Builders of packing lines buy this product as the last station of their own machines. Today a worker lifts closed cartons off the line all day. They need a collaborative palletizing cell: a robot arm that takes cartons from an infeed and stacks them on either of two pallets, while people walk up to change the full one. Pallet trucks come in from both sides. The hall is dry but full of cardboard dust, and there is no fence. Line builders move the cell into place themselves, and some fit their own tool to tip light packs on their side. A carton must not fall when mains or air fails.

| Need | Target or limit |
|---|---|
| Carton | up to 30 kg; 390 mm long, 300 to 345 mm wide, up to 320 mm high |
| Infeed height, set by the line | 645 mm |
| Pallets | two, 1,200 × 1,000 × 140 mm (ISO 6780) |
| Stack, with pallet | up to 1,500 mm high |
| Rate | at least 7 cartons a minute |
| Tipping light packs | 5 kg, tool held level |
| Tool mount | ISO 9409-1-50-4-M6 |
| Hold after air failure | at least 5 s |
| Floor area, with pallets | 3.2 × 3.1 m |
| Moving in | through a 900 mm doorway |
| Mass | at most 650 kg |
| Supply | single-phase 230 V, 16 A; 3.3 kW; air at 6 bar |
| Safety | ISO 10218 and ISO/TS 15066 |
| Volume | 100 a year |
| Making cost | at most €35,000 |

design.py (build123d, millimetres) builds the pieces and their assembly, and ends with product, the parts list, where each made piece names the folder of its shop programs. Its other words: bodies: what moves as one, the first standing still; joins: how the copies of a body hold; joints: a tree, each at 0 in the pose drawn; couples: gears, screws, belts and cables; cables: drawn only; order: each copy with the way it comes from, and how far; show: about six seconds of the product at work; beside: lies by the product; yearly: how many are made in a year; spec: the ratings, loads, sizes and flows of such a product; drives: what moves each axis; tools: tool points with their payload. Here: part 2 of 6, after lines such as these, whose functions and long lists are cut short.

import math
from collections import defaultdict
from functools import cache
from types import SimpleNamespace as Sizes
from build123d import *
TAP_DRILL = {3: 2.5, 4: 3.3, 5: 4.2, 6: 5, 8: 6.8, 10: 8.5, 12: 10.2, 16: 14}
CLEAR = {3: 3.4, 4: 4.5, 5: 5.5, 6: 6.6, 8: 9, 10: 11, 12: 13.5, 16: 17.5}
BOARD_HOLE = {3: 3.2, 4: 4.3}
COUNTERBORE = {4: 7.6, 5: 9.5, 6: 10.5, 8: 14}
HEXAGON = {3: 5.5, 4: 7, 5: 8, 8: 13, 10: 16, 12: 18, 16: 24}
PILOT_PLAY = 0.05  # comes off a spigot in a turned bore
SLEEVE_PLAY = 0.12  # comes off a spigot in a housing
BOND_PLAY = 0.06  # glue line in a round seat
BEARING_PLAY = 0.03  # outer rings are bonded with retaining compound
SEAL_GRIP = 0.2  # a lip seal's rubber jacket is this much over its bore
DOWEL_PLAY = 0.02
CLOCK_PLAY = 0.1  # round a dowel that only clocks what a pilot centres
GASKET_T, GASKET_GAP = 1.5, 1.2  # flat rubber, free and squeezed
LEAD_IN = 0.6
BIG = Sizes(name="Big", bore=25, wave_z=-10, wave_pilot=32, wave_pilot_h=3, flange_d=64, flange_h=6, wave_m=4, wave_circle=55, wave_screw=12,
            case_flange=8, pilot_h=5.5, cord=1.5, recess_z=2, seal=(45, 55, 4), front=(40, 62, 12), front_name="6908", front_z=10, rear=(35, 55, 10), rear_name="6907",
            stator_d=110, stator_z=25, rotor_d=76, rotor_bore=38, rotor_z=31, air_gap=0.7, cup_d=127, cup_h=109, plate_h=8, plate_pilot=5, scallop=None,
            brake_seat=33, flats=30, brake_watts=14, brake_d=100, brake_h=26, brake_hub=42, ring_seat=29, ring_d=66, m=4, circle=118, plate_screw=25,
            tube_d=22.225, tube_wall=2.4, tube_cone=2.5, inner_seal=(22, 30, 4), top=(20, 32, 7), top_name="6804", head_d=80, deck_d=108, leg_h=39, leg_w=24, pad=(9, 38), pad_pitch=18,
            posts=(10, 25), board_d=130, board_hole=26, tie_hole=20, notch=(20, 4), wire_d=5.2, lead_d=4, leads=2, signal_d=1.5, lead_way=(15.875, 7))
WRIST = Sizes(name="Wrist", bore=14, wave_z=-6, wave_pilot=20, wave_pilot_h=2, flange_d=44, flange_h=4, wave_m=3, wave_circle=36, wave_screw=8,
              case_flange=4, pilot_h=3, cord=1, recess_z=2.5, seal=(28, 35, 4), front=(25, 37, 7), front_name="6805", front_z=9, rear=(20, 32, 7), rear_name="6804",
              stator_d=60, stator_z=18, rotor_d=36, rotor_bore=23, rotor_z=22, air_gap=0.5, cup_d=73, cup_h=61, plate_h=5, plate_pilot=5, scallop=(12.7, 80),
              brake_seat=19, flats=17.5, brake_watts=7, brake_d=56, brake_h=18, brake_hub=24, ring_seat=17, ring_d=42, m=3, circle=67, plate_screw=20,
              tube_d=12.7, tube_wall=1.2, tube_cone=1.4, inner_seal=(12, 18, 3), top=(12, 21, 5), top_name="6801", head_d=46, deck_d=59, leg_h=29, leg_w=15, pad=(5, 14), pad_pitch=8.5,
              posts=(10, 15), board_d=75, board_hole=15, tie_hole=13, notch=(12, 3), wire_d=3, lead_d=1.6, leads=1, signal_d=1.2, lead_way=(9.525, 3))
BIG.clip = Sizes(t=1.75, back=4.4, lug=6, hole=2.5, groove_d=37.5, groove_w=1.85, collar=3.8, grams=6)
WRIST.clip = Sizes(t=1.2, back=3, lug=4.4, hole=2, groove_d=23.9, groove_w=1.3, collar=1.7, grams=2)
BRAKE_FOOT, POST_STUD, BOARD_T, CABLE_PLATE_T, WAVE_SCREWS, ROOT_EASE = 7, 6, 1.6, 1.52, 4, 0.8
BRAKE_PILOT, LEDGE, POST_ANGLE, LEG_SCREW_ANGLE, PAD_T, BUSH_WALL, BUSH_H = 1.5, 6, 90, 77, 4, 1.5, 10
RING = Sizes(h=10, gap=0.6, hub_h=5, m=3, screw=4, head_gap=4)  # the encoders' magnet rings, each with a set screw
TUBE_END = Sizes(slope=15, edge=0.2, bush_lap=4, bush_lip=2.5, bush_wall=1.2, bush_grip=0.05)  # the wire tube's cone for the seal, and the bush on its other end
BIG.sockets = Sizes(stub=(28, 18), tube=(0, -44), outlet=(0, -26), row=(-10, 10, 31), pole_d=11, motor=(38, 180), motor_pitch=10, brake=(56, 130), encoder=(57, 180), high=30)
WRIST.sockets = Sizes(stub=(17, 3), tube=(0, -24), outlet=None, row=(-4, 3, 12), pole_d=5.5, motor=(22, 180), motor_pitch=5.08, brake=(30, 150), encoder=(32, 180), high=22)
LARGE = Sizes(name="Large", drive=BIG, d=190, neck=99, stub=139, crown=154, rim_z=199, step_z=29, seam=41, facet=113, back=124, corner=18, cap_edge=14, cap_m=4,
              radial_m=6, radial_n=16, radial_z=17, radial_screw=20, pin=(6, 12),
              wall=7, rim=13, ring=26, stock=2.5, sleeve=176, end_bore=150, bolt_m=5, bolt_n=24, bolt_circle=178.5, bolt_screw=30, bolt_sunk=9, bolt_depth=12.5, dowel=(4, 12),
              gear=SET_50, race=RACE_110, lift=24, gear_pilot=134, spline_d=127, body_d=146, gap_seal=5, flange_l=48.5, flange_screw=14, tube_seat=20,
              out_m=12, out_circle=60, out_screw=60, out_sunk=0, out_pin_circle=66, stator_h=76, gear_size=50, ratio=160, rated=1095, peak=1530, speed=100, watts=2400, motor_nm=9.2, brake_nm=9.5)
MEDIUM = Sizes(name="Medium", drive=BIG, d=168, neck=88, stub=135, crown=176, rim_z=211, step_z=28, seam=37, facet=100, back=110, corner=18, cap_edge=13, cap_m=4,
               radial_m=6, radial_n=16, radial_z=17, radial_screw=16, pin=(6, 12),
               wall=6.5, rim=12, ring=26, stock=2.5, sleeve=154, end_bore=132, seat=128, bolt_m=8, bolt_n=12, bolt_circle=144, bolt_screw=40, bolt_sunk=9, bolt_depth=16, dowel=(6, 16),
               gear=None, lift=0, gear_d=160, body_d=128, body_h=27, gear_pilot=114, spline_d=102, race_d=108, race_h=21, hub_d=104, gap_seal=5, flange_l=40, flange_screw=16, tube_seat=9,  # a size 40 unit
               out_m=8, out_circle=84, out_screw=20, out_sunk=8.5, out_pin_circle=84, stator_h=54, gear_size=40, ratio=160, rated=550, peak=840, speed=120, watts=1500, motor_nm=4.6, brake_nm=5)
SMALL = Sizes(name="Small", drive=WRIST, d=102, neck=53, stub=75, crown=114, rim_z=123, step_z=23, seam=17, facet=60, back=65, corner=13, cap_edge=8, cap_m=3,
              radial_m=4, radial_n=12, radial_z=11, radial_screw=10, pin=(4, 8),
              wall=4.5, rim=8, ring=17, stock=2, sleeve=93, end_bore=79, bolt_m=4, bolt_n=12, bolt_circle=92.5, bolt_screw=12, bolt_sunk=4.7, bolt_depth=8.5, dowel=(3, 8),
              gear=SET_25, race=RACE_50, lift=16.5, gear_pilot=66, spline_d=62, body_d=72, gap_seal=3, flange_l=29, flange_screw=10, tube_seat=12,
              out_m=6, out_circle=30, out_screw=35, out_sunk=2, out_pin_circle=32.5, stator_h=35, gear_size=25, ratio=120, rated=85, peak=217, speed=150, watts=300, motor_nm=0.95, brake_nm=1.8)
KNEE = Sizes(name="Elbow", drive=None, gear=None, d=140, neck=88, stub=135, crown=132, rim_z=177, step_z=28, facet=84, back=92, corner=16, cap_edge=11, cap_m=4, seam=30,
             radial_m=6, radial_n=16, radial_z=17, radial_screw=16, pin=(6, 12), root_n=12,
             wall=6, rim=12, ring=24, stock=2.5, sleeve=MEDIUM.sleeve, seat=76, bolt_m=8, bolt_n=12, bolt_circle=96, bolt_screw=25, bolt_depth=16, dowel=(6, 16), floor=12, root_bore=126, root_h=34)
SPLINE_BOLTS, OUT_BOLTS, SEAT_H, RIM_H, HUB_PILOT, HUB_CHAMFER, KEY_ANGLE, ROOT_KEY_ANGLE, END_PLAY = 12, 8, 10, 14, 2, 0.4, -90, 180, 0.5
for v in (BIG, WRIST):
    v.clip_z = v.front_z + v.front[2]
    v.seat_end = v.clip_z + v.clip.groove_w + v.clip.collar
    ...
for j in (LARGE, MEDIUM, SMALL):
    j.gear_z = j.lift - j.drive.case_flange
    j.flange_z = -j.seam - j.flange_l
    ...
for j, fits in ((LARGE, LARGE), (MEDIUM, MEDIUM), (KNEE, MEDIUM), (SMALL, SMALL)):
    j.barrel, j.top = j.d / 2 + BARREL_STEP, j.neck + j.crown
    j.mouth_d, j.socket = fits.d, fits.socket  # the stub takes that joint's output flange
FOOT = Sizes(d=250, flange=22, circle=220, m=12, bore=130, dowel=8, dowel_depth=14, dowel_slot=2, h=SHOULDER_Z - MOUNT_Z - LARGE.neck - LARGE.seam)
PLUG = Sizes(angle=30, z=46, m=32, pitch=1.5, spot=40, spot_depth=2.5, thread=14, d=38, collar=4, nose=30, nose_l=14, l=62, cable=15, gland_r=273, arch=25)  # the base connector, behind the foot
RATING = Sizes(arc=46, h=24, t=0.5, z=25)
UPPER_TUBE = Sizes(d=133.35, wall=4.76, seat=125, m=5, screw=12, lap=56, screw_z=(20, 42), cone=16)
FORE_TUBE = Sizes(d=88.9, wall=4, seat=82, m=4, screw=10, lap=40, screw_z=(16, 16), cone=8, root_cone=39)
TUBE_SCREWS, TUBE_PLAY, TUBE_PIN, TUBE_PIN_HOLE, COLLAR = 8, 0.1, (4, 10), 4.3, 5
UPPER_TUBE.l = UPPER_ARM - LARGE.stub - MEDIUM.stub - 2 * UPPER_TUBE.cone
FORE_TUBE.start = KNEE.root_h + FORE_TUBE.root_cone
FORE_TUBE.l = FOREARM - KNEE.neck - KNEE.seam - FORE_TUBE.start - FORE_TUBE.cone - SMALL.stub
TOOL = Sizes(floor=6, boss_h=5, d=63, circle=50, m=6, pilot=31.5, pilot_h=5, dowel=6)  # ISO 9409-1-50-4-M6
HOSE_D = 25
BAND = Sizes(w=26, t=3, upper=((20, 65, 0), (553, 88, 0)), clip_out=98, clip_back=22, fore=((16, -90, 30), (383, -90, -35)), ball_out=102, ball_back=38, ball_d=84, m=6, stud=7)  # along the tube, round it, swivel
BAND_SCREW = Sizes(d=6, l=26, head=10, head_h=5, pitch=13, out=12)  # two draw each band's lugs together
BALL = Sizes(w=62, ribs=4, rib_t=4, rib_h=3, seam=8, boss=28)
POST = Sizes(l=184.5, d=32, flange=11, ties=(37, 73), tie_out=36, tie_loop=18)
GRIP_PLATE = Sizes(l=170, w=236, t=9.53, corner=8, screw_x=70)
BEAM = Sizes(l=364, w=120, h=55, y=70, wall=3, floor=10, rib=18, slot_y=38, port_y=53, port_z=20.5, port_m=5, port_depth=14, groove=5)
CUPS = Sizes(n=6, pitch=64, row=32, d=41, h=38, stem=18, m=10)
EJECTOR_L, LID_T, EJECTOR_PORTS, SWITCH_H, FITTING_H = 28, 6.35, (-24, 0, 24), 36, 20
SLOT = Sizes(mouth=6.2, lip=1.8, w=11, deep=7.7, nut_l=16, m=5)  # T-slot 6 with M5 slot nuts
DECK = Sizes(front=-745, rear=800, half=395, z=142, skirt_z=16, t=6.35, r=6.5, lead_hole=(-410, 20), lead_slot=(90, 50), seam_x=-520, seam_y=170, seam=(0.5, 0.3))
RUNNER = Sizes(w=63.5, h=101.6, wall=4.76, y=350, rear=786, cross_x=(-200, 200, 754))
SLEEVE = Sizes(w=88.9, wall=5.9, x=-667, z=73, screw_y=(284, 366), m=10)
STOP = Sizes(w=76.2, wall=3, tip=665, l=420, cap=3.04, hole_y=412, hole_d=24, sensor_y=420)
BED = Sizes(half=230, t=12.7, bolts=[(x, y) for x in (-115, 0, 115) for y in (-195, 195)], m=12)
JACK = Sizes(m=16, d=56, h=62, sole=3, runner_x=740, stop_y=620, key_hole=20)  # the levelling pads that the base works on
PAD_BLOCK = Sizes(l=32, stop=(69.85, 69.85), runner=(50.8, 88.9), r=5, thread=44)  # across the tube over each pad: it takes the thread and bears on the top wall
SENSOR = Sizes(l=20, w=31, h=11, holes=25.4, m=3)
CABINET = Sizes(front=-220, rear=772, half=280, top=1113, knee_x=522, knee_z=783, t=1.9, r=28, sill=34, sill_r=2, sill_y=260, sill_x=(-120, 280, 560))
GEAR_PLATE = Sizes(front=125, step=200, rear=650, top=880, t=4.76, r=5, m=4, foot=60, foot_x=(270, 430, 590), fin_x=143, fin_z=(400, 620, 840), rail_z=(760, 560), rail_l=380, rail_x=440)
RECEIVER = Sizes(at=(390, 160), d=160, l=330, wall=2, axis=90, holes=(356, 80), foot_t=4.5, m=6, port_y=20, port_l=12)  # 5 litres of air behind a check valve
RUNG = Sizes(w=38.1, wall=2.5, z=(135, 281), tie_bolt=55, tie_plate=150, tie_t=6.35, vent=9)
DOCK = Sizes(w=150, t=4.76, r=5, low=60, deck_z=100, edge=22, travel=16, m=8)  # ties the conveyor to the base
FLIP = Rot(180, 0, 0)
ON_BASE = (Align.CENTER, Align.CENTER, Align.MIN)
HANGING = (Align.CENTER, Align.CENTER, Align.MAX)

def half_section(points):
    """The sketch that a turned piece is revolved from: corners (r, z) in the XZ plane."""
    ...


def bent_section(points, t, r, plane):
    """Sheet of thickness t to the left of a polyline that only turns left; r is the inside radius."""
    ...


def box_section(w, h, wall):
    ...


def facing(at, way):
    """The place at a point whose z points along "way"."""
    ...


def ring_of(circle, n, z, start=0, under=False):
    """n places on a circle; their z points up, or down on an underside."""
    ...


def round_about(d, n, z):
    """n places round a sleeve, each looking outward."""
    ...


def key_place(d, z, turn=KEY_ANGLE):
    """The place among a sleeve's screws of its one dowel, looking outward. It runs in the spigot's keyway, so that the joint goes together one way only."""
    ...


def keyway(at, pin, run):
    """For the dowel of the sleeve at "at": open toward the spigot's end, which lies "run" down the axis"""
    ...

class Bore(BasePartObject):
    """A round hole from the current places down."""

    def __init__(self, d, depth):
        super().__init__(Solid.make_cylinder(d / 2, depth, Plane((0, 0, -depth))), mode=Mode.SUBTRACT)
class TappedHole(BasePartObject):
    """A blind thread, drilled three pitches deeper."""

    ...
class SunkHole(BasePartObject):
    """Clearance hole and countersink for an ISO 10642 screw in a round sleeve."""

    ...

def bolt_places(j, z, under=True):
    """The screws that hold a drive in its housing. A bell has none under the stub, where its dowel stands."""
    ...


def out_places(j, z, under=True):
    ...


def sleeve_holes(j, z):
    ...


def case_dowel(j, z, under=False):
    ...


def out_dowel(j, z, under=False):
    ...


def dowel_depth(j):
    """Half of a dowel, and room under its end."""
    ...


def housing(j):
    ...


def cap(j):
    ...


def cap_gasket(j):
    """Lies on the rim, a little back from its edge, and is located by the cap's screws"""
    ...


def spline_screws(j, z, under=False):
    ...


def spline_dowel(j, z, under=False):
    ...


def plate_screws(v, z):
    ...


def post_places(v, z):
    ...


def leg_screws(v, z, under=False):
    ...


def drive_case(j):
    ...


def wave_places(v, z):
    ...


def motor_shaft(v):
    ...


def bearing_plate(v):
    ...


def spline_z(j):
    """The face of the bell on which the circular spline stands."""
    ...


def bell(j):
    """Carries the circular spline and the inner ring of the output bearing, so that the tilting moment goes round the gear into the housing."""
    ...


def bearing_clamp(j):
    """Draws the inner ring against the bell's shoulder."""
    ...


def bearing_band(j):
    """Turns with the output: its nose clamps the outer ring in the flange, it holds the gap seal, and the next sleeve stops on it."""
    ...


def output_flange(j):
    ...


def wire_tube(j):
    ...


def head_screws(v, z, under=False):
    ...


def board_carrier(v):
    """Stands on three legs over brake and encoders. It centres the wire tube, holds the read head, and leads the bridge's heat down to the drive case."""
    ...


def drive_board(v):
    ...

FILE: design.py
def plate_posts(v, z):
    """The two posts of the cable plate; beside the third, the motor's plug stands free."""
    return post_places(v, z)[::2]


def cable_plate(v):
    """A two-armed rack to which the harness is tied. Its grommet is narrower than the wire tube, and keeps the wires off it."""
    arms = dict(count=2, start_angle=POST_ANGLE - 120, angular_range=240)
    with BuildPart() as part:
        with BuildSketch() as rack:
            Circle(v.tie_hole / 2 + 1.5 * v.m)
            with PolarLocations(v.circle / 4, **arms):
                SlotCenterToCenter(v.circle / 2, 2.4 * v.m)
            fillet(rack.vertices().filter_by(lambda p: math.hypot(p.X, p.Y) < v.circle / 3), v.m)
            Circle(v.tie_hole / 2, mode=Mode.SUBTRACT)
            with Locations(plate_posts(v, 0)):
                Circle(CLEAR[v.m] / 2, mode=Mode.SUBTRACT)
            with PolarLocations(v.circle / 3, **arms):
                SlotOverall(2 * v.m, v.m - 0.5, mode=Mode.SUBTRACT)
        extrude(amount=CABLE_PLATE_T)
    return part.part


# ================================================================ arm: the bought pieces of a drive
def race(j, r, gap):
    """The vee of the crossed roller bearing, from the output side inward."""
    mid, half = j.hub_z + (j.race_h + 3) / 2, j.race_h / 8
    return [(r + gap, j.hub_z + 3), (r + gap, mid - half), (r + gap + half, mid), (r + gap, mid + half), (r + gap, j.hub_z + j.race_h)]


def reducer_case(j):
    """Circular spline, case and outer race of a unit."""
    top, low, spline, pilot = j.gear_z + j.drive.pilot_h, j.gear_z - j.gear_flange, j.spline_d / 2, (j.gear_pilot - PILOT_PLAY) / 2
    with BuildPart() as part:
        revolve(half_section([(spline + 0.3, top), (pilot, top, LEAD_IN), (pilot, j.gear_z), (j.gear_d / 2, j.gear_z, LEAD_IN), (j.gear_d / 2, low), (j.body_d / 2, low),
                              (j.body_d / 2, j.hub_z + 3, LEAD_IN), *race(j, j.race_d / 2, 0), (spline + 1.5, j.hub_z + j.race_h), (spline + 1.5, j.gear_z - j.spline_d / 6),
                              (spline + 0.3, j.gear_z - j.spline_d / 6)]), Axis.Z)
        with Locations(bolt_places(j, low)):
            Bore(COUNTERBORE[j.bolt_m], j.bolt_sunk)
            Bore(CLEAR[j.bolt_m], j.gear_flange)
        with Locations(case_dowel(j, j.gear_z)):
            Bore(j.dowel[0] + CLOCK_PLAY, dowel_depth(j))
    return part.part


def out_thread(j):
    return j.gear.boss_h + j.gear.nut_h if j.gear else j.out_screw - (j.plate - j.out_sunk) + 1.5


def reducer_output(j):
    """Flexspline cup on the inner race."""
    bore, spline, hub, floor = j.drive.bore / 2, j.spline_d / 2, (j.hub_d - PILOT_PLAY) / 2, j.hub_z + j.race_h + 1
    with BuildPart() as part:
        revolve(half_section([(bore, j.hub_z), (hub, j.hub_z, LEAD_IN), (hub, j.hub_z + 3), *race(j, j.race_d / 2, -0.05), (j.spline_d / 4, floor - 1), (j.spline_d / 4, floor),
                              (spline, floor), (spline, j.gear_z - 1), (spline - 1, j.gear_z - 1), (spline - 1, floor + 1), (bore, floor + 1)]), Axis.Z)
        with Locations(out_places(j, j.hub_z)):
            Bore(j.out_m, out_thread(j))
        with Locations(out_dowel(j, j.hub_z, True)):
            Bore(j.dowel[0] + CLOCK_PLAY, dowel_depth(j))
    return part.part


def circular_spline(j):
    """Of a gear set: a ring with a spigot on each face."""
    g, top, low, high = j.gear, j.gear_z, spline_z(j), j.drive.pilot_h
    teeth, pilot = j.spline_d / 2 + 0.3, (j.gear_pilot - PILOT_PLAY) / 2
    with BuildPart() as part:
        revolve(half_section([(teeth, top + high), (pilot, top + high, 0.4), (pilot, top), (g.d / 2, top, 0.4), (g.d / 2, low, 0.4), (pilot, low), (pilot, low - high, 0.4), (teeth, low - high)]), Axis.Z)
        with Locations(spline_screws(j, top)):
            Bore(CLEAR[g.m], g.h)
        with Locations(spline_dowel(j, top)):
            Bore(g.dowel[0] + CLOCK_PLAY, g.h)
    return part.part


def flexspline(j):
    """Of a gear set: the cup, its boss, and the tapped ring inside."""
    g, bore, spline, boss = j.gear, j.drive.bore / 2, j.spline_d / 2, j.gear.boss_d / 2
    floor, rim = j.hub_z + g.boss_h, j.gear_z - 1
    with BuildPart() as part:
        revolve(half_section([(g.bore / 2, j.hub_z, 0.4), (boss, j.hub_z, 0.4), (boss, floor), (spline, floor), (spline, rim), (spline - 1, rim), (spline - 1, floor + 1), (boss, floor + 1),
                              (boss, floor + g.nut_h, 0.5), (bore, floor + g.nut_h), (bore, floor), (g.bore / 2, floor)]), Axis.Z)
        with Locations(out_places(j, j.hub_z)):
            Bore(j.out_m, out_thread(j))
        with Locations(out_dowel(j, j.hub_z, True)):
            Bore(j.dowel[0] + CLOCK_PLAY, dowel_depth(j))
    return part.part


def o_ring(j):
    """Round the gear's spigot."""
    with BuildPart() as part:
        Torus((j.gear_pilot + j.drive.cord) / 2, j.drive.cord / 2)
    return part.part


def wave_thread(v):
    return v.wave_screw - v.flange_h + 2


def wave_generator(j):
    v, low = j.drive, j.drive.wave_z - j.spline_d / 7
    seal, floor = v.inner_seal[1] / 2, v.inner_seal_z - v.inner_seal[2]
    with BuildPart() as part:
        revolve(half_section([(v.bore / 2, low), (j.spline_d / 2 - 1.05, low, 1), (j.spline_d / 2 - 1.05, v.wave_z, 1), (v.wave_pilot / 2, v.wave_z, LEAD_IN),
                              (v.wave_pilot / 2, v.inner_seal_z), (seal, v.inner_seal_z, 0.3), (seal, floor), (v.bore / 2, floor)]), Axis.Z)
        with Locations(wave_places(v, v.wave_z)):
            Bore(v.wave_m, wave_thread(v))
    return part.part


def stator(j):
    """Laminations between potted end windings."""
    v = j.drive
    bore, r, ends = v.rotor_d / 2 + v.air_gap, (v.stator_d - BOND_PLAY) / 2, v.end_winding
    with BuildPart() as part:
        revolve(half_section([(bore + 2, 0, 1), (r, 0, LEAD_IN), (r, j.stator_h, LEAD_IN), (bore + 2, j.stator_h, 1), (bore + 2, j.stator_h - ends),
                              (bore, j.stator_h - ends), (bore, ends), (bore + 2, ends)]), Axis.Z)
    return part.part


def rotor(j):
    v = j.drive
    h = j.stator_h - 2 * v.end_winding
    with BuildPart() as part:
        revolve(half_section([(v.rotor_bore / 2, 0, 0.3), (v.rotor_d / 2, 0, LEAD_IN), (v.rotor_d / 2, h, LEAD_IN), (v.rotor_bore / 2, h, 0.3)]), Axis.Z)
    return part.part


def bearing_ring(size, inner):
    """The outer ring carries the balls or rollers and the shields, which run in the inner ring's groove."""
    d, big, w = size
    land = d / 2 + 0.16 * (big - d)
    groove = lambda gap: [(land + gap, 0.3 * w), (land + gap - 0.1 * w, w / 2), (land + gap, 0.7 * w)]
    shield = big / 2 - 0.16 * (big - d)
    with BuildPart() as part:
        if inner:
            revolve(half_section([(d / 2, 0, 0.4), (land, 0), *groove(0), (land, w), (d / 2, w, 0.4)]), Axis.Z)
        else:
            revolve(half_section([(land + 0.04, 0.3), *groove(0.04), (land + 0.04, w - 0.3), (shield, w - 0.3), (shield, w), (big / 2, w, 0.4), (big / 2, 0, 0.4), (shield, 0), (shield, 0.3)]), Axis.Z)
    return part.part


def retaining_ring(v):
    """As it sits in its groove: widest at its back, with two lugs for the pliers."""
    c, r = v.clip, v.clip.groove_d / 2
    with BuildPart() as part:
        with BuildSketch():
            Circle(r + c.lug)
            Rectangle(r + c.lug, 3 * c.lug, align=(Align.MIN, Align.CENTER), mode=Mode.INTERSECT)
            with Locations((-c.back / 4, 0)):
                Circle(r + 0.75 * c.back)
            Circle(r, mode=Mode.SUBTRACT)
            Rectangle(r + c.lug, c.lug, align=(Align.MIN, Align.CENTER), mode=Mode.SUBTRACT)
            with Locations([(r + c.lug / 3, side * c.lug) for side in (1, -1)]):
                Circle(c.hole / 2, mode=Mode.SUBTRACT)
        extrude(amount=c.t)
    return part.part


def lip_seal(d, big, w):
    with BuildPart() as part:
        revolve(half_section([((big + SEAL_GRIP) / 2, 0, 0.4), ((big + SEAL_GRIP) / 2, w), (big / 2 - 1, w), (big / 2 - 1, 1), (d / 2 + 1.3, 1), (d / 2 + 0.8, w - 0.5), (d / 2 - 0.25, w - 1), (d / 2 + 0.5, 0)]), Axis.Z)
    return part.part


def gap_seal(j):
    return lip_seal(j.body_d, j.body_d + 2 * j.gap_seal, j.gap_seal)


def brake_body(v):
    """Spigot, foot, coil, armature and end plate, with the gap in which the disc runs."""
    bore, gap, spigot, r = v.rear[1] / 2 - v.rear[2] / 5, v.brake_h - 7, (v.rear[1] - PILOT_PLAY) / 2, (v.brake_d - PILOT_PLAY) / 2
    with BuildPart() as part:
        revolve(half_section([(bore, -BRAKE_PILOT), (spigot, -BRAKE_PILOT, 0.3), (spigot, 0), (v.cup_d / 2, 0), (v.cup_d / 2, BRAKE_FOOT), (r, BRAKE_FOOT), (r, v.brake_h, 1), (bore, v.brake_h),
                              (bore, gap + 4.2), (v.brake_d / 2 - 4, gap + 4.2), (v.brake_d / 2 - 4, gap - 0.2), (bore, gap - 0.2)]), Axis.Z)
        with Locations(plate_screws(v, BRAKE_FOOT)):
            Bore(CLEAR[v.m], BRAKE_FOOT)
        with Locations(leg_screws(v, BRAKE_FOOT)):
            Bore(v.m, BRAKE_FOOT)
    return part.part


def brake_disc(v):
    gap, hub, low = v.brake_h - 7, v.brake_hub / 2, -BRAKE_PILOT
    with BuildPart() as part:
        revolve(half_section([(0, low), (hub - 0.5, low), (hub, low + 1), (hub, gap), (v.brake_d / 2 - 5, gap), (v.brake_d / 2 - 5, gap + 4), (hub, gap + 4), (hub, v.brake_h + 1), (0, v.brake_h + 1)]), Axis.Z)
        Cylinder(v.brake_seat / 2, 12, mode=Mode.SUBTRACT)
        with BuildSketch():
            Circle(v.brake_seat / 2)
            Rectangle(v.brake_d, v.flats + PILOT_PLAY, mode=Mode.INTERSECT)
        extrude(amount=v.brake_h + 1, mode=Mode.SUBTRACT)
    return part.part


def motor_ring_screw(v):
    return facing((-(v.ring_seat - PILOT_PLAY) / 2 - RING.screw, 0, RING.h / 4), (-1, 0, 0))


def motor_ring(v):
    with BuildPart() as part:
        revolve(half_section([(v.ring_seat / 2, 0, 0.4), (v.ring_d / 2, 0), (v.ring_d / 2, RING.h), (v.ring_d * 0.38, RING.h), (v.ring_d * 0.38, RING.h / 2), (v.ring_seat / 2, RING.h / 2)]), Axis.Z)
        with Locations(motor_ring_screw(v)):
            Cylinder(CLEAR[RING.m] / 2, v.ring_d / 2, align=ON_BASE, mode=Mode.SUBTRACT)
            Bore(RING.m, RING.screw + 1)
    return part.part


RING.disc = RING.h / 2 - RING.gap


def output_ring_screw(v):
    return facing((-v.top[0] / 2 - RING.screw, 0, RING.disc + RING.hub_h / 2), (-1, 0, 0))


def output_ring(v):
    bore, hub = (v.top[0] + BEARING_PLAY) / 2, v.top[0] / 2 + RING.screw
    with BuildPart() as part:
        revolve(half_section([(bore, 0, 0.1), (v.ring_d * 0.35, 0), (v.ring_d * 0.35, RING.disc), (hub, RING.disc), (hub, RING.disc + RING.hub_h), (bore, RING.disc + RING.hub_h)]), Axis.Z)
        with Locations(output_ring_screw(v)):
            Bore(RING.m, RING.screw + 1)
    return part.part


def read_head(v):
    """A round board with its own lead."""
    with BuildPart() as part:
        with BuildSketch():
            Circle((v.head_d - SLEEVE_PLAY) / 2)
            Circle(v.top[0] / 2 + RING.screw + 0.5, mode=Mode.SUBTRACT)
            with Locations(head_screws(v, 0)):
                Circle(BOARD_HOLE[RING.m] / 2, mode=Mode.SUBTRACT)
        extrude(amount=BOARD_T)
        with Locations((0, -v.ring_d * 0.31, 0), (0, v.ring_d * 0.44, 0)):  # one sensor over each ring
            Box(5, 4, RING.head_gap - 0.5, align=HANGING)
    return part.part


def thermal_pad(v):
    """Lies between the carrier's deck and a row of the bridge's transistors, squeezed."""
    with BuildPart() as part:
        Box(*v.pad, PAD_T, align=ON_BASE)
    return part.part


def grommet_section(r, t):
    return [(r - 1.5, -1.5, 0.8), (r + 1.5, -1.5, 1), (r + 1.5, 0), (r, 0), (r, t), (r + 1.5, t), (r + 1.5, t + 1.5, 1), (r - 1.5, t + 1.5, 0.8)]


def grommet(hole, t):
    """Lines a hole in a wall that lies from z = 0 to t."""
    with BuildPart() as part:
        revolve(half_section(grommet_section(hole / 2, t)), Axis.Z)
    return part.part


def lead_bush(v):
    """Lines the notch for the motor's leads."""
    w, deep = v.lead_way[0], (v.cup_d - v.stator_d) / 2 - 1.2
    with BuildPart() as part:
        Box(deep, w, BUSH_H, align=ON_BASE)
        with Locations((0, 0, BUSH_WALL)):
            Box(deep, w - 2 * BUSH_WALL, BUSH_H, align=ON_BASE, mode=Mode.SUBTRACT)
    return part.part


def tube_bush(v):
    """Pushed on the wire tube's end at z = 0: its round lip covers the edge of the bore."""
    e, seat, lip = TUBE_END, (v.top[0] - TUBE_END.bush_grip) / 2, v.tie_hole / 2 - 1.5
    with BuildPart() as part:
        revolve(half_section([(seat, -e.bush_lap, 0.3), (seat + e.bush_wall, -e.bush_lap), (seat + e.bush_wall, e.bush_lip, 0.4), (lip, e.bush_lip), (lip, 0), (seat, 0)]), Axis.Z)
        fillet(part.faces().sort_by(Axis.Z)[-1].inner_wires()[0].edges(), e.bush_lip / 2)
    return part.part


def standoff(m, h):
    with BuildPart() as part:
        with BuildSketch():
            RegularPolygon(HEXAGON[m] / 2, 6, major_radius=False, rotation=30)
        extrude(amount=h)
        Cylinder(m / 2, POST_STUD, align=HANGING)
        with Locations((0, 0, h)):
            Bore(m, POST_STUD + 1.5)
    return part.part


# ================================================================ arm: foot, links and tool flange
def foot_bolts(z):
    return ring_of(FOOT.circle, 4, z, 45)


def foot_dowels(z, under=False):
    return ring_of(FOOT.circle, 2, z, 0, under)


PLUG_AT = Rot(0, 0, PLUG.angle) * Pos(LARGE.d / 2 - PLUG.spot_depth, 0, PLUG.z) * Rot(0, 90, 0)


def foot_profile():
    j, floor = LARGE, FOOT.h - LARGE.socket
    return [(FOOT.bore / 2, 0, 1), (FOOT.d / 2, 0, 1), (FOOT.d / 2, FOOT.flange, 2), (j.d / 2, FOOT.flange, 2), (j.d / 2, FOOT.h, 0.5), (j.sleeve / 2, FOOT.h, LEAD_IN),
            (j.sleeve / 2, floor), (j.sleeve / 2 - 3, floor), (j.sleeve / 2 - 3, FOOT.flange + 8), (FOOT.bore / 2, FOOT.flange - 8)]


@cache
def make_foot():
    with BuildPart() as part:
        revolve(half_section(foot_profile()), Axis.Z)
        with Locations(foot_bolts(FOOT.flange)):
            Bore(CLEAR[FOOT.m], FOOT.flange)
        hole, slot = foot_dowels(0, True)  # one dowel places the foot; the other, in a slot that points at it, clocks it
        with Locations(hole):
            Bore(FOOT.dowel + DOWEL_PLAY, FOOT.dowel_depth)
        with BuildSketch(Plane(slot)):
            SlotCenterToCenter(FOOT.dowel_slot, FOOT.dowel + PILOT_PLAY)
        extrude(amount=-FOOT.dowel_depth, mode=Mode.SUBTRACT)
        with Locations(PLUG_AT):
            Cylinder(PLUG.spot / 2, 2 * PLUG.spot_depth, align=ON_BASE, mode=Mode.SUBTRACT)
            Bore(PLUG.m, PLUG.thread)
        with Locations(sleeve_holes(LARGE, FOOT.h - LARGE.radial_z)):
            SunkHole(LARGE.radial_m, (LARGE.d - LARGE.sleeve) / 2 + 1)
        with Locations(key_place(LARGE.d, FOOT.h - LARGE.radial_z)):
            Bore(LARGE.pin[0] - DOWEL_PLAY, (LARGE.d - LARGE.sleeve) / 2 + 1)
    return part.part


@cache
def make_base_socket():
    """Screwed into the foot, with the first harness on its back."""
    p = PLUG
    with BuildPart() as part:
        revolve(half_section([(0, -p.thread), (p.m / 2, -p.thread, 1), (p.m / 2, 0), (p.d / 2, 0), (p.d / 2, p.collar, 0.5), (p.nose / 2, p.collar), (p.nose / 2, p.collar + p.nose_l, 1), (0, p.collar + p.nose_l)]), Axis.Z)
        with BuildSketch():  # flats for a spanner
            Circle(p.d)
            Rectangle(p.d, p.d - 4, mode=Mode.SUBTRACT)
        extrude(amount=p.collar, mode=Mode.SUBTRACT)
    return part.part


@cache
def make_base_plug():
    """Coupling nut, body and cable clamp."""
    p = PLUG
    with BuildPart() as part:
        revolve(half_section([(0, p.nose_l), (p.nose / 2, p.nose_l), (p.nose / 2, 1, 0.5), (p.d / 2, 1, 1), (p.d / 2, 22, 1), (p.d / 2 - 3, 22), (p.d / 2 - 3, p.l - 14, 2), (p.cable / 2 + 5, p.l - 14),
                              (p.cable / 2 + 5, p.l, 2), (0, p.l)]), Axis.Z)
    return part.part


@cache
def make_rating_plate():
    r = LARGE.d / 2
    with BuildPart() as part:
        revolve(half_section([(r, 0), (r + RATING.t, 0), (r + RATING.t, RATING.h), (r, RATING.h)]), Axis.Z, RATING.arc)
    return part.part


def tube_spigot(tube):
    return tube.seat - TUBE_PLAY


def tube_end_wall(tube):
    return tube.screw - (tube.d - tube.seat) / 2 + 1


def tube_pin(d, z):
    """The dowel that clocks a tube on its end piece; its hole in the tube is wide, and leaves the centring to the screws."""
    return facing((d / 2, 0, z), (1, 0, 0))


def tube_end_profile(j, tube):
    """A spigot for the housing's stub below z = 0, a collar and cone, and a spigot for the tube."""
    low, rim, spigot, end = -2 * j.radial_z, (j.sleeve - SLEEVE_PLAY) / 2, tube_spigot(tube) / 2, tube.cone + tube.lap
    bore = round(spigot - tube_end_wall(tube))
    wide = max(j.end_bore / 2, bore + 2)
    return [(wide, low, 1), (rim, low, 1), (rim, 0), (j.d / 2, 0, 0.5), (j.d / 2, COLLAR), (tube.d / 2 + 1, tube.cone), (spigot, tube.cone), (spigot, end, 1),
            (bore, end, 1), (bore, tube.cone - 8), (wide, -6)]


def tube_end(j, tube, end):
    with BuildPart() as part:
        revolve(half_section(tube_end_profile(j, tube)), Axis.Z)
        with Locations(round_about(j.sleeve, j.radial_n, -j.radial_z)):
            Bore(j.radial_m, (j.sleeve - j.end_bore) / 2 + 1)
        add(keyway(key_place(j.d, -j.radial_z), j.pin, j.radial_z), mode=Mode.SUBTRACT)
        with Locations(round_about(tube_spigot(tube), TUBE_SCREWS, tube.cone + tube.screw_z[end])):
            Bore(tube.m, tube_end_wall(tube) + 1.5)
        with Locations(tube_pin(tube_spigot(tube), tube.cone + tube.screw_z[end])):
            Bore(TUBE_PIN[0] - DOWEL_PLAY, tube_end_wall(tube) + 1.5)
    return part.part


def tube_holes(tube):
    return [at for z in (tube.screw_z[0], tube.l - tube.screw_z[1]) for at in round_about(tube.d, TUBE_SCREWS, z)]


def tube_pins(tube):
    return [tube_pin(tube.d, z) for z in (tube.screw_z[0], tube.l - tube.screw_z[1])]


def arm_tube_profile(tube):
    """Stock tube, bored at each end for its spigot."""
    r, bore, seat, deep = tube.d / 2, tube.d / 2 - tube.wall, tube.seat / 2, tube.lap + 1
    return [(seat, 0, LEAD_IN), (r, 0), (r, tube.l), (seat, tube.l, LEAD_IN), (seat, tube.l - deep), (bore, tube.l - deep - 1), (bore, deep + 1), (seat, deep)]


def arm_tube(tube):
    with BuildPart() as part:
        revolve(half_section(arm_tube_profile(tube)), Axis.Z)
        with Locations(tube_holes(tube)):
            SunkHole(tube.m, tube.wall + 1)
        with Locations(tube_pins(tube)):
            Bore(TUBE_PIN_HOLE, tube.wall + 1)
    return part.part


def root_holes(d, z):
    return round_about(d, KNEE.root_n, z)


def root_key(z):
    return key_place(KNEE.d, z, ROOT_KEY_ANGLE)


def elbow_spacer_profile():
    """Stands in the elbow housing where a drive stands in the others, and carries the spigot for the forearm"""
    j, low = KNEE, -KNEE.seam - KNEE.root_h
    seat, spigot = (j.seat - SLEEVE_PLAY) / 2, (j.root_bore - SLEEVE_PLAY) / 2
    return [(spigot - 7, low, 1), (spigot, low, 1), (spigot, -j.seam), (j.d / 2, -j.seam, 0.5), (j.d / 2, 0, 0.5), (seat, 0), (seat, SEAT_H, LEAD_IN),
            (seat - 6, SEAT_H, 1), (seat - 6, -j.floor, 2), (spigot - 7, -j.floor)]


@cache
def make_elbow_spacer():
    j = KNEE
    with BuildPart() as part:
        revolve(half_section(elbow_spacer_profile()), Axis.Z)
        with Locations(bolt_places(j, 0, False)):
            Bore(CLEAR[j.bolt_m], j.floor)
        with Locations(case_dowel(j, 0)):
            Bore(j.dowel[0] - DOWEL_PLAY, j.floor)
        with Locations(root_holes(j.root_bore, -j.seam - j.radial_z)):
            Bore(j.radial_m, 8)
        add(keyway(root_key(-j.seam - j.radial_z), j.pin, j.root_h - j.radial_z), mode=Mode.SUBTRACT)
    return part.part


def forearm_root_profile():
    """A sleeve for the elbow's spigot from z = 0 up, which seats on its mouth alone, a cone, and a spigot for the tube."""
    j, tube = KNEE, FORE_TUBE
    spigot, end = tube_spigot(tube) / 2, tube.start + tube.lap
    bore = round(spigot - tube_end_wall(tube))
    return [(j.root_bore / 2, 0, LEAD_IN), (j.d / 2, 0, 0.5), (j.d / 2, j.root_h + 14), (tube.d / 2 + 2, tube.start), (spigot, tube.start), (spigot, end, 1), (bore, end, 1),
            (bore, tube.start - 6), (j.root_bore / 2 - 3, j.root_h + 10), (j.root_bore / 2 - 3, j.root_h + END_PLAY), (j.root_bore / 2, j.root_h + END_PLAY)]


@cache
def make_forearm_root():
    j = KNEE
    with BuildPart() as part:
        revolve(half_section(forearm_root_profile()), Axis.Z)
        with Locations(root_holes(j.d, j.radial_z)):
            SunkHole(j.radial_m, (j.d - j.root_bore) / 2 + 1)
        with Locations(root_key(j.radial_z)):
            Bore(j.pin[0] - DOWEL_PLAY, (j.d - j.root_bore) / 2 + 1)
        with Locations(round_about(tube_spigot(FORE_TUBE), TUBE_SCREWS, FORE_TUBE.start + FORE_TUBE.screw_z[0])):
            Bore(FORE_TUBE.m, tube_end_wall(FORE_TUBE) + 1.5)
        with Locations(tube_pin(tube_spigot(FORE_TUBE), FORE_TUBE.start + FORE_TUBE.screw_z[0])):
            Bore(TUBE_PIN[0] - DOWEL_PLAY, tube_end_wall(FORE_TUBE) + 1.5)
    return part.part


TOOL.face = SMALL.socket + TOOL.floor + TOOL.boss_h


def tool_bolts(z, under=False):
    return ring_of(TOOL.circle, 4, z, 45, under)


def tool_dowel(z, under=False):
    return ring_of(TOOL.circle, 1, z, 0, under)[0]


TOOL_KEY = key_place(SMALL.d, SMALL.radial_z, -KEY_ANGLE)


def tool_flange_profile():
    """Its floor has a recess for the heads of the flexspline's screws"""
    j, shoulder = SMALL, SMALL.socket + TOOL.floor
    heads, recess = (j.out_circle + COUNTERBORE[j.out_m]) / 2 + 0.25, j.socket + j.out_m - j.out_sunk
    return [(j.sleeve / 2, 0, LEAD_IN), (j.d / 2, 0, 0.5), (j.d / 2, shoulder, 2), (TOOL.d / 2, shoulder), (TOOL.d / 2, TOOL.face, 0.5), (TOOL.pilot / 2, TOOL.face, 0.5),
            (TOOL.pilot / 2, TOOL.face - TOOL.pilot_h), (8, TOOL.face - TOOL.pilot_h), (8, recess), (heads, recess), (heads, j.socket), (j.sleeve / 2, j.socket)]


@cache
def make_tool_flange():
    with BuildPart() as part:
        revolve(half_section(tool_flange_profile()), Axis.Z)
        with Locations(sleeve_holes(SMALL, SMALL.radial_z)):
            SunkHole(SMALL.radial_m, (SMALL.d - SMALL.sleeve) / 2 + 1)
        with Locations(TOOL_KEY):
            Bore(SMALL.pin[0] - DOWEL_PLAY, (SMALL.d - SMALL.sleeve) / 2 + 1)
        with Locations(tool_bolts(TOOL.face)):
            Bore(TOOL.m, TOOL.floor + TOOL.boss_h)
        with Locations(tool_dowel(TOOL.face)):
            Bore(TOOL.dowel + DOWEL_PLAY / 2, TOOL.floor + TOOL.boss_h)  # H7, for the tool's own dowel
    return part.part


def hose_band(tube, out):
    """A hinged steel band with its screwed lugs on -x and a saddle on +x that reaches to "out"."""
    lugs = 14
    with BuildPart() as part:
        with BuildSketch():
            Circle(tube.d / 2 + BAND.t)
            with Locations((-tube.d / 2 - 10, 0)):
                RectangleRounded(22, lugs, 3)
            Rectangle(out, 30, align=(Align.MIN, Align.CENTER))
            Circle(tube.d / 2, mode=Mode.SUBTRACT)
        extrude(amount=BAND.w / 2, both=True)
        with Locations(Pos(-tube.d / 2 - BAND_SCREW.out, 0, 0) * Rot(90, 0, 0)), GridLocations(0, BAND_SCREW.pitch, 1, 2):
            Cylinder(BAND_SCREW.d / 2, BAND_SCREW.l)
            with Locations((0, 0, lugs / 2)):
                Cylinder(BAND_SCREW.head / 2, BAND_SCREW.head_h, align=ON_BASE)
        with Locations(facing((out, 0, 0), (1, 0, 0))):
            Cylinder(BAND.m / 2, BAND.stud, align=ON_BASE)
    return part.part


def holder_back(x):
    return facing((-x, 0, 0), (-1, 0, 0))


@cache
def make_hose_clip():
    with BuildPart() as part:
        with BuildSketch():
            RectangleRounded(2 * BAND.clip_back, 2 * BAND.clip_back, 12)
            Circle(HOSE_D / 2 + 1, mode=Mode.SUBTRACT)
        extrude(amount=16, both=True)
        with Locations(holder_back(BAND.clip_back)):
            Bore(BAND.m, BAND.stud + 0.5)
    return part.part


@cache
def make_hose_ball():
    """A ribbed ball holder, in which the hose swivels; its two shells meet in a raised seam."""
    with BuildPart() as part:
        Sphere(BAND.ball_d / 2 - BALL.rib_h)
        Cylinder(BAND.ball_d / 2 - 0.5, BALL.seam)
        with PolarLocations(0, BALL.ribs, 90 / BALL.ribs, 180):
            Cylinder(BAND.ball_d / 2, BALL.rib_t, rotation=(90, 0, 0))
        with Locations(holder_back(BAND.ball_back)):
            Cylinder(BALL.boss / 2, BAND.stud, align=HANGING)
        Box(2 * BAND.ball_back, BAND.ball_d + 2, BALL.w, mode=Mode.INTERSECT)
        revolve(half_section([(0, -40), (HOSE_D / 2 + 14, -40), (HOSE_D / 2 + 2, 0), (HOSE_D / 2 + 14, 40), (0, 40)]), Axis.Z, mode=Mode.SUBTRACT)
        with Locations(holder_back(BAND.ball_back)):
            Bore(BAND.m, BAND.stud + 0.5)
    return part.part


# ================================================================ the pieces of the three joint sizes and two links
def make_large_housing():
    return housing(LARGE)


def make_large_cap():
    return cap(LARGE)


def make_large_cap_gasket():
    return cap_gasket(LARGE)


def make_large_bell():
    return bell(LARGE)


def make_large_bearing_band():
    return bearing_band(LARGE)


def make_large_bearing_clamp():
    return bearing_clamp(LARGE)


def make_large_drive_case():
    return drive_case(LARGE)


def make_large_output_flange():
    return output_flange(LARGE)


def make_large_wire_tube():
    return wire_tube(LARGE)


def make_medium_housing():
    return housing(MEDIUM)


def make_medium_cap():
    return cap(MEDIUM)


def make_medium_cap_gasket():
    return cap_gasket(MEDIUM)


def make_medium_drive_case():
    return drive_case(MEDIUM)


def make_medium_output_flange():
    return output_flange(MEDIUM)


def make_medium_wire_tube():
    return wire_tube(MEDIUM)


def make_small_housing():
    return housing(SMALL)


def make_small_cap():
    return cap(SMALL)


def make_small_cap_gasket():
    return cap_gasket(SMALL)


def make_small_bell():
    return bell(SMALL)


def make_small_bearing_band():
    return bearing_band(SMALL)


def make_small_bearing_clamp():
    return bearing_clamp(SMALL)


def make_small_drive_case():
    return drive_case(SMALL)


def make_small_output_flange():
    return output_flange(SMALL)


def make_small_wire_tube():
    return wire_tube(SMALL)

def make_big_motor_shaft():
    return motor_shaft(BIG)


def make_big_bearing_plate():
    return bearing_plate(BIG)


def make_big_board_carrier():
    return board_carrier(BIG)


def make_big_cable_plate():
    return cable_plate(BIG)


def make_big_drive_board():
    return drive_board(BIG)


def make_wrist_motor_shaft():
    return motor_shaft(WRIST)


def make_wrist_bearing_plate():
    return bearing_plate(WRIST)


def make_wrist_board_carrier():
    return board_carrier(WRIST)


def make_wrist_cable_plate():
    return cable_plate(WRIST)


def make_wrist_drive_board():
    return drive_board(WRIST)


def make_elbow_housing():
    return housing(KNEE)


def make_elbow_cap():
    return cap(KNEE)


def make_elbow_cap_gasket():
    return cap_gasket(KNEE)


def make_upper_arm_root():
    return tube_end(LARGE, UPPER_TUBE, 0)


def make_upper_arm_head():
    return tube_end(MEDIUM, UPPER_TUBE, 1)


def make_forearm_head():
    return tube_end(SMALL, FORE_TUBE, 1)


def make_upper_arm_tube():
    return arm_tube(UPPER_TUBE)


def make_forearm_tube():
    return arm_tube(FORE_TUBE)


# ================================================================ gripper
def post_profile():
    """Spigot for ISO 9409-1-50-4-M6 below z = 0; the far spigot centres the plate."""
    r, neck, pilot, far = TOOL.d / 2, POST.d / 2, (TOOL.pilot - PILOT_PLAY) / 2, POST.l - POST.flange
    return [(0, -4), (pilot, -4, LEAD_IN), (pilot, 0), (r, 0, 0.5), (r, POST.flange, 0.5), (neck, POST.flange, 2), (neck, far, 2), (r, far, 0.5), (r, POST.l, 0.5),
            (pilot, POST.l), (pilot, POST.l + 4, LEAD_IN), (0, POST.l + 4)]


@cache
def make_gripper_post():
    with BuildPart() as part:
        revolve(half_section(post_profile()), Axis.Z)
        with Locations(tool_bolts(POST.flange)):
            Bore(CLEAR[TOOL.m], POST.flange)
        with Locations(tool_dowel(POST.flange)):  # holds the dowel for the tool flange
            Bore(TOOL.dowel - DOWEL_PLAY, POST.flange)
        with Locations(tool_dowel(POST.l)):
            Bore(TOOL.dowel + DOWEL_PLAY, POST.flange)
        with Locations(tool_bolts(POST.l)):
            Bore(CLEAR[TOOL.m], POST.flange)
    return part.part


GRIP_SCREWS = [(x, side * (BEAM.y + y)) for side in (1, -1) for y in (-BEAM.slot_y, BEAM.slot_y) for x in (-GRIP_PLATE.screw_x, GRIP_PLATE.screw_x)]


@cache
def make_gripper_plate():
    with BuildPart() as part:
        with BuildSketch():
            RectangleRounded(GRIP_PLATE.l, GRIP_PLATE.w, GRIP_PLATE.corner)
            Circle(TOOL.pilot / 2 + 0.15, mode=Mode.SUBTRACT)
            with Locations((0, -BEAM.y), (0, BEAM.y)):  # lightening windows
                RectangleRounded(110, 50, 10, mode=Mode.SUBTRACT)
        extrude(amount=GRIP_PLATE.t)
        with Locations(tool_bolts(GRIP_PLATE.t)):
            Bore(TOOL.m, GRIP_PLATE.t)
        with Locations(tool_dowel(GRIP_PLATE.t)):
            Bore(TOOL.dowel - DOWEL_PLAY, GRIP_PLATE.t)
        with Locations([(x, y, GRIP_PLATE.t) for x, y in GRIP_SCREWS]):
            Bore(CLEAR[SLOT.m], GRIP_PLATE.t)
    return part.part


def t_slot():
    """The mouth lies on the origin and opens toward +y."""
    half = [(SLOT.mouth / 2, 1), (SLOT.mouth / 2, -SLOT.lip), (SLOT.w / 2, -SLOT.lip), (SLOT.w / 2, -SLOT.deep)]
    with BuildSketch() as slot:
        Polygon(*[(-x, y) for x, y in half], *half[::-1], align=None)
        fillet(slot.vertices().filter_by(lambda p: p.Y < 0), 0.5)
    return slot.sketch


BEAM_PORTS = [(a * BEAM.port_y, b * BEAM.port_z) for a in (1, -1) for b in (1, -1)]
CUP_AT = [((k - (CUPS.n - 1) / 2) * CUPS.pitch, y) for y in (-CUPS.row, CUPS.row) for k in range(CUPS.n)]


def beam_section():
    """One vacuum chamber, two T-slots, four screw ports and a groove in each side."""
    with BuildSketch() as chamber:
        Rectangle(BEAM.w - 2 * BEAM.wall - 2, BEAM.h - 2 * BEAM.wall)
        with Locations([(a * CUPS.row, -BEAM.h / 2) for a in (1, -1)]):  # a rib for each row of cups to screw into
            Rectangle(BEAM.rib, 2 * BEAM.floor, mode=Mode.SUBTRACT)
        with Locations([(a * BEAM.w / 2, b * BEAM.h / 2) for a in (1, -1) for b in (1, -1)]):
            Rectangle(25, 25, mode=Mode.SUBTRACT)
        with Locations([(a * (BEAM.slot_y + 2), BEAM.h / 2) for a in (1, -1)]):
            Rectangle(21, 20, mode=Mode.SUBTRACT)
        fillet(chamber.vertices(), 1)
    with BuildSketch() as section:
        RectangleRounded(BEAM.w, BEAM.h, 3)
        add(chamber.sketch, mode=Mode.SUBTRACT)
        with Locations([(a * BEAM.slot_y, BEAM.h / 2) for a in (1, -1)]):
            add(t_slot(), mode=Mode.SUBTRACT)
        with Locations([(a * BEAM.w / 2, 0) for a in (1, -1)]):
            RectangleRounded(3, BEAM.groove, 0.8, mode=Mode.SUBTRACT)
        with Locations(BEAM_PORTS):
            Circle(TAP_DRILL[BEAM.port_m] / 2, mode=Mode.SUBTRACT)
    return section.sketch


def beam_ports(x):
    return [facing((x, y, z), (math.copysign(1, x), 0, 0)) for y, z in BEAM_PORTS]


@cache
def make_gripper_beam():
    with BuildPart() as part:
        extrude(Plane.YZ * beam_section(), amount=BEAM.l / 2, both=True)
        with Locations(beam_ports(BEAM.l / 2) + beam_ports(-BEAM.l / 2)):
            Bore(BEAM.port_m, BEAM.port_depth)
        with Locations([Pos(x, y, -BEAM.h / 2) * FLIP for x, y in CUP_AT]):
            Bore(CUPS.m, BEAM.floor + 1)
    return part.part


def beam_end(hole):
    with BuildSketch() as outline:
        RectangleRounded(BEAM.w + 4, BEAM.h + 4, 5)
        with Locations(BEAM_PORTS):
            Circle(hole / 2, mode=Mode.SUBTRACT)
    return outline.sketch


@cache
def make_beam_lid():
    with BuildPart() as part:
        extrude(beam_end(CLEAR[BEAM.port_m]), amount=LID_T)
    return part.part


@cache
def make_beam_gasket():
    with BuildPart() as part:
        with BuildSketch():
            add(beam_end(CLEAR[BEAM.port_m]))
            RectangleRounded(BEAM.w - 28, BEAM.h - 20, 5, mode=Mode.SUBTRACT)
        extrude(amount=GASKET_T)
    return part.part


def ejector_ports():
    """Vacuum gauge, supply and blow-off."""
    return [facing((x, BEAM.h / 2 + 2, EJECTOR_L / 2 - 2), (0, 1, 0)) for x in EJECTOR_PORTS]


@cache
def make_ejector_head():
    """Two nozzle cartridges: air comes in on top, draws from the beam at z = 0 and blows out in front."""
    with BuildPart() as part:
        extrude(beam_end(CLEAR[BEAM.port_m]), amount=EJECTOR_L)
        fillet(part.faces().sort_by(Axis.Z)[-1].outer_wire().edges(), 2)
        with Locations([(y, z, EJECTOR_L) for y, z in BEAM_PORTS]):
            Bore(COUNTERBORE[BEAM.port_m], 6)
        with Locations([(x, 0, EJECTOR_L) for x in EJECTOR_PORTS[::2]]):
            Bore(17, 10)
            Bore(5, EJECTOR_L)
        with Locations((0, 0, EJECTOR_L / 2 + 2)):
            Bore(5, EJECTOR_L / 2 + 2)
        with Locations(ejector_ports()):
            Bore(10, 9)
            Bore(4, BEAM.h / 2 + 2)
    return part.part


@cache
def make_air_fitting():
    with BuildPart() as part:
        with BuildSketch():
            RegularPolygon(7, 6, major_radius=False)
        extrude(amount=8)
        Cylinder(6.5, FITTING_H, align=ON_BASE)
        Cylinder(5, 7, align=HANGING)
        with Locations((0, 0, FITTING_H)):
            Bore(6.1, 6)
            Bore(4, FITTING_H + 7)
    return part.part


@cache
def make_vacuum_switch():
    with BuildPart() as part:
        revolve(half_section([(0, -7), (5, -7, 0.5), (5, 0), (7.5, 0), (7.5, 10), (13, 10, 2), (13, SWITCH_H - 6, 2), (5, SWITCH_H - 6), (5, SWITCH_H), (0, SWITCH_H)]), Axis.Z)
    return part.part


@cache
def make_cup_stem():
    with BuildPart() as part:
        revolve(half_section([(2.5, BEAM.floor + 1), (CUPS.m / 2, BEAM.floor + 1, 0.5), (CUPS.m / 2, 0), (6, 0), (6, -CUPS.stem - 4), (7.5, -CUPS.stem - 4), (6, -CUPS.stem - 8), (2.5, -CUPS.stem - 8)]), Axis.Z)
        with BuildSketch():
            RegularPolygon(9.5, 6, major_radius=False)
            Circle(4, mode=Mode.SUBTRACT)
        extrude(amount=-CUPS.stem)
    return part.part


@cache
def make_suction_cup():
    """Two and a half bellows."""
    r, h = CUPS.d / 2, CUPS.h
    folds = [(12, -5), (r, -11), (13, -17), (r, -23), (13, -29), (r, -h)]
    with BuildPart() as part:
        revolve(half_section([(6, 0), (11, 0), *folds, *[(a - 2, z) for a, z in folds[:0:-1]], (7.5, -7), (7.5, -4), (6, -4)]), Axis.Z)
    return part.part


@cache
def make_hose_tie():
    """A strap round post and hose."""
    with BuildPart() as part:
        with BuildSketch():
            Circle(POST.d / 2 + 1.5)
            with Locations((POST.tie_out, 0)):
                Circle(POST.tie_loop + 1.5)
                Circle(POST.tie_loop, mode=Mode.SUBTRACT)
            Circle(POST.d / 2, mode=Mode.SUBTRACT)
        extrude(amount=3.5, both=True)
    return part.part


# ================================================================ base
def tube_along_z(w, h, wall, length):
    with BuildPart() as part:
        extrude(box_section(w, h, wall), amount=length / 2, both=True)
    return part.part


SILL_SCREWS = [(x, side * CABINET.sill_y) for side in (1, -1) for x in CABINET.sill_x]
GEAR_FEET = [(x, -GEAR_PLATE.foot + 22) for x in GEAR_PLATE.foot_x]
RECEIVER.screws = [(a * RECEIVER.holes[0] / 2, b * RECEIVER.holes[1] / 2) for a in (1, -1) for b in (1, -1)]
RECEIVER_FEET = [(RECEIVER.at[0] + x, RECEIVER.at[1] + y) for x, y in RECEIVER.screws]


DOCK_BOLTS = [facing((DECK.front, side * RUNG.tie_bolt, DOCK.deck_z), (-1, 0, 0)) for side in (1, -1)]
DECK_SEAMS = [line for side in (1, -1) for line in (((DECK.seam_x, side * DECK.seam_y), (DECK.seam_x, side * (DECK.half - 20))), ((DECK.seam_x, side * DECK.seam_y), (CABINET.front, side * DECK.seam_y)))]


@cache
def deck_tray():
    """A tray, open downward, with welded corners."""
    d, bend = DECK, DECK.t + DECK.r
    mid, length, skirt = (d.front + d.rear) / 2, d.rear - d.front, d.z - bend - d.skirt_z
    with BuildPart() as part:
        extrude(bent_section([(d.rear, d.skirt_z), (d.rear, d.z), (d.front, d.z), (d.front, d.skirt_z)], d.t, d.r, Plane.XZ), amount=d.half - bend - 2, both=True)
        extrude(bent_section([(d.half, d.skirt_z), (d.half, d.z), (-d.half, d.z), (-d.half, d.skirt_z)], d.t, d.r, Plane.YZ.offset(mid)), amount=length / 2 - bend - 2, both=True)
        with Locations([(x, 0, d.skirt_z) for x in (d.front + d.t / 2, d.rear - d.t / 2)]):
            Box(d.t, 2 * (d.half - d.t), skirt - 2, align=ON_BASE)
        with Locations([(mid, side * (d.half - d.t / 2), d.skirt_z) for side in (1, -1)]):
            Box(length - 2 * d.t - 1, d.t, skirt - 2, align=ON_BASE)
        with BuildSketch(Plane.XZ):
            with Locations((SLEEVE.x, SLEEVE.z)):
                RectangleRounded(STOP.w + 6, STOP.w + 6, 6)
        extrude(amount=d.half, both=True, mode=Mode.SUBTRACT)
        with Locations([facing((d.front, side * y, SLEEVE.z), (-1, 0, 0)) for side in (1, -1) for y in SLEEVE.screw_y]):
            Bore(14, d.t)
        with Locations(DOCK_BOLTS):
            Bore(DOCK.m, d.t)
        with BuildSketch(Plane.XY.offset(d.z)):
            with Locations(d.lead_hole):
                SlotOverall(*d.lead_slot, rotation=90)
            with Locations(BED.bolts):
                Circle(CLEAR[BED.m] / 2 + 0.5)
            with Locations((JACK.runner_x, RUNNER.y), (JACK.runner_x, -RUNNER.y)):  # for the key that sets the rear pads
                Circle(JACK.key_hole / 2)
            with Locations(SILL_SCREWS + GEAR_FEET + RECEIVER_FEET):
                Circle(3)
        extrude(amount=-d.t, mode=Mode.SUBTRACT)
    return part.part


@cache
def make_deck():
    # The seams between the plates of its top are engraved in one sheet
    wide, deep = DECK.seam
    with BuildPart() as part:
        add(deck_tray())
        for (x0, y0), (x1, y1) in DECK_SEAMS:
            with Locations(((x0 + x1) / 2, (y0 + y1) / 2, DECK.z)):
                Box(abs(x1 - x0) + wide, abs(y1 - y0) + wide, deep, align=HANGING, mode=Mode.SUBTRACT)
    return part.part


RUNNER.l = RUNNER.rear - SLEEVE.x - SLEEVE.w / 2
RUNNER.cross = 2 * RUNNER.y - RUNNER.w
SLEEVE.l = 2 * (DECK.half - DECK.t) - 1


RUNNER_TOP, RUNNER_SOLE = [facing((0, a * RUNNER.h / 2, JACK.runner_x - RUNNER.rear + RUNNER.l / 2), (0, a, 0)) for a in (1, -1)]


@cache
def make_runner():
    with BuildPart() as part:
        extrude(box_section(RUNNER.w, RUNNER.h, RUNNER.wall), amount=RUNNER.l / 2, both=True)
        with Locations(RUNNER_TOP):
            Bore(JACK.key_hole, RUNNER.wall)
        with Locations(RUNNER_SOLE):
            Bore(CLEAR[JACK.m], RUNNER.wall)
    return part.part


def pad_block(w, h):
    """A slice of bar that stands across a tube, tapped from its underside at z = 0"""
    with BuildPart() as part:
        with BuildSketch(Plane.YZ):
            RectangleRounded(w, h, PAD_BLOCK.r, align=(Align.CENTER, Align.MIN))
        extrude(amount=PAD_BLOCK.l / 2, both=True)
        with Locations(FLIP):
            TappedHole(JACK.m, PAD_BLOCK.thread)
    return part.part


@cache
def make_stop_block():
    return pad_block(*PAD_BLOCK.stop)


@cache
def make_runner_block():
    """It is bored from above for the pad's key."""
    w, h = PAD_BLOCK.runner
    with BuildPart() as part:
        add(pad_block(w, h))
        with Locations((0, 0, h)):
            Bore(TAP_DRILL[JACK.m], h)
    return part.part


@cache
def make_levelling_pad():
    """Set by a spanner on its hexagon or a key in its top; a nylon patch locks the thread"""
    top = JACK.sole + 6
    with BuildPart() as part:
        add(keyed([(0, JACK.sole), (JACK.d / 2, JACK.sole), (JACK.d / 2, top, 2), (JACK.m / 2, top), (JACK.m / 2, JACK.h, 1), (0, JACK.h)], JACK.m / 2, 10))
        with BuildSketch(Plane.XY.offset(top)):
            RegularPolygon(HEXAGON[JACK.m] / 2, 6, major_radius=False)
        extrude(amount=7)
    return part.part


@cache
def make_pad_sole():
    """Grips the floor, so that a hard stop of the arm doesn't turn the base"""
    with BuildPart() as part:
        revolve(half_section([(0, 0), (JACK.d / 2, 0, 0.5), (JACK.d / 2, JACK.sole), (0, JACK.sole)]), Axis.Z)
    return part.part


@cache
def make_slot_edging():
    (long, wide), t = DECK.lead_slot, DECK.t
    with BuildPart() as part:
        for grow, low, high in ((3, -1.5, 0), (0, 0, t), (3, t, t + 1.5)):
            with BuildSketch(Plane.XY.offset(low)):
                SlotOverall(long + grow, wide + grow, rotation=90)
                SlotOverall(long - 3, wide - 3, rotation=90, mode=Mode.SUBTRACT)
            extrude(amount=high - low)
    return part.part


@cache
def make_cross_tube():
    return tube_along_z(RUNNER.w, RUNNER.h, RUNNER.wall, RUNNER.cross)


SLEEVE_LEAD = facing((SLEEVE.w / 2, 0, 0), (1, 0, 0))  # for the sensors' leads


def sleeve_screws():
    return [facing((-SLEEVE.w / 2, 0, side * z), (-1, 0, 0)) for side in (1, -1) for z in SLEEVE.screw_y]


@cache
def make_stop_sleeve():
    with BuildPart() as part:
        extrude(box_section(SLEEVE.w, SLEEVE.w, SLEEVE.wall), amount=SLEEVE.l / 2, both=True)
        with Locations(sleeve_screws()):
            Bore(CLEAR[SLEEVE.m], SLEEVE.wall)
        with Locations(SLEEVE_LEAD):
            Bore(STOP.hole_d, SLEEVE.wall)
    return part.part


def stop_holes(side):
    """In a pallet stop whose outer end lies at z = 0: for the cable in front, the sensor's screws on top and the levelling pad underneath."""
    end = STOP.cap - STOP.tip
    return Sizes(lead=facing((-STOP.w / 2, 0, STOP.hole_y + end), (-1, 0, 0)), pad=facing((0, side * STOP.w / 2, JACK.stop_y + end), (0, side, 0)),
                 sensor=[facing((20, -side * STOP.w / 2, STOP.sensor_y + end + a * SENSOR.holes / 2), (0, -side, 0)) for a in (1, -1)])
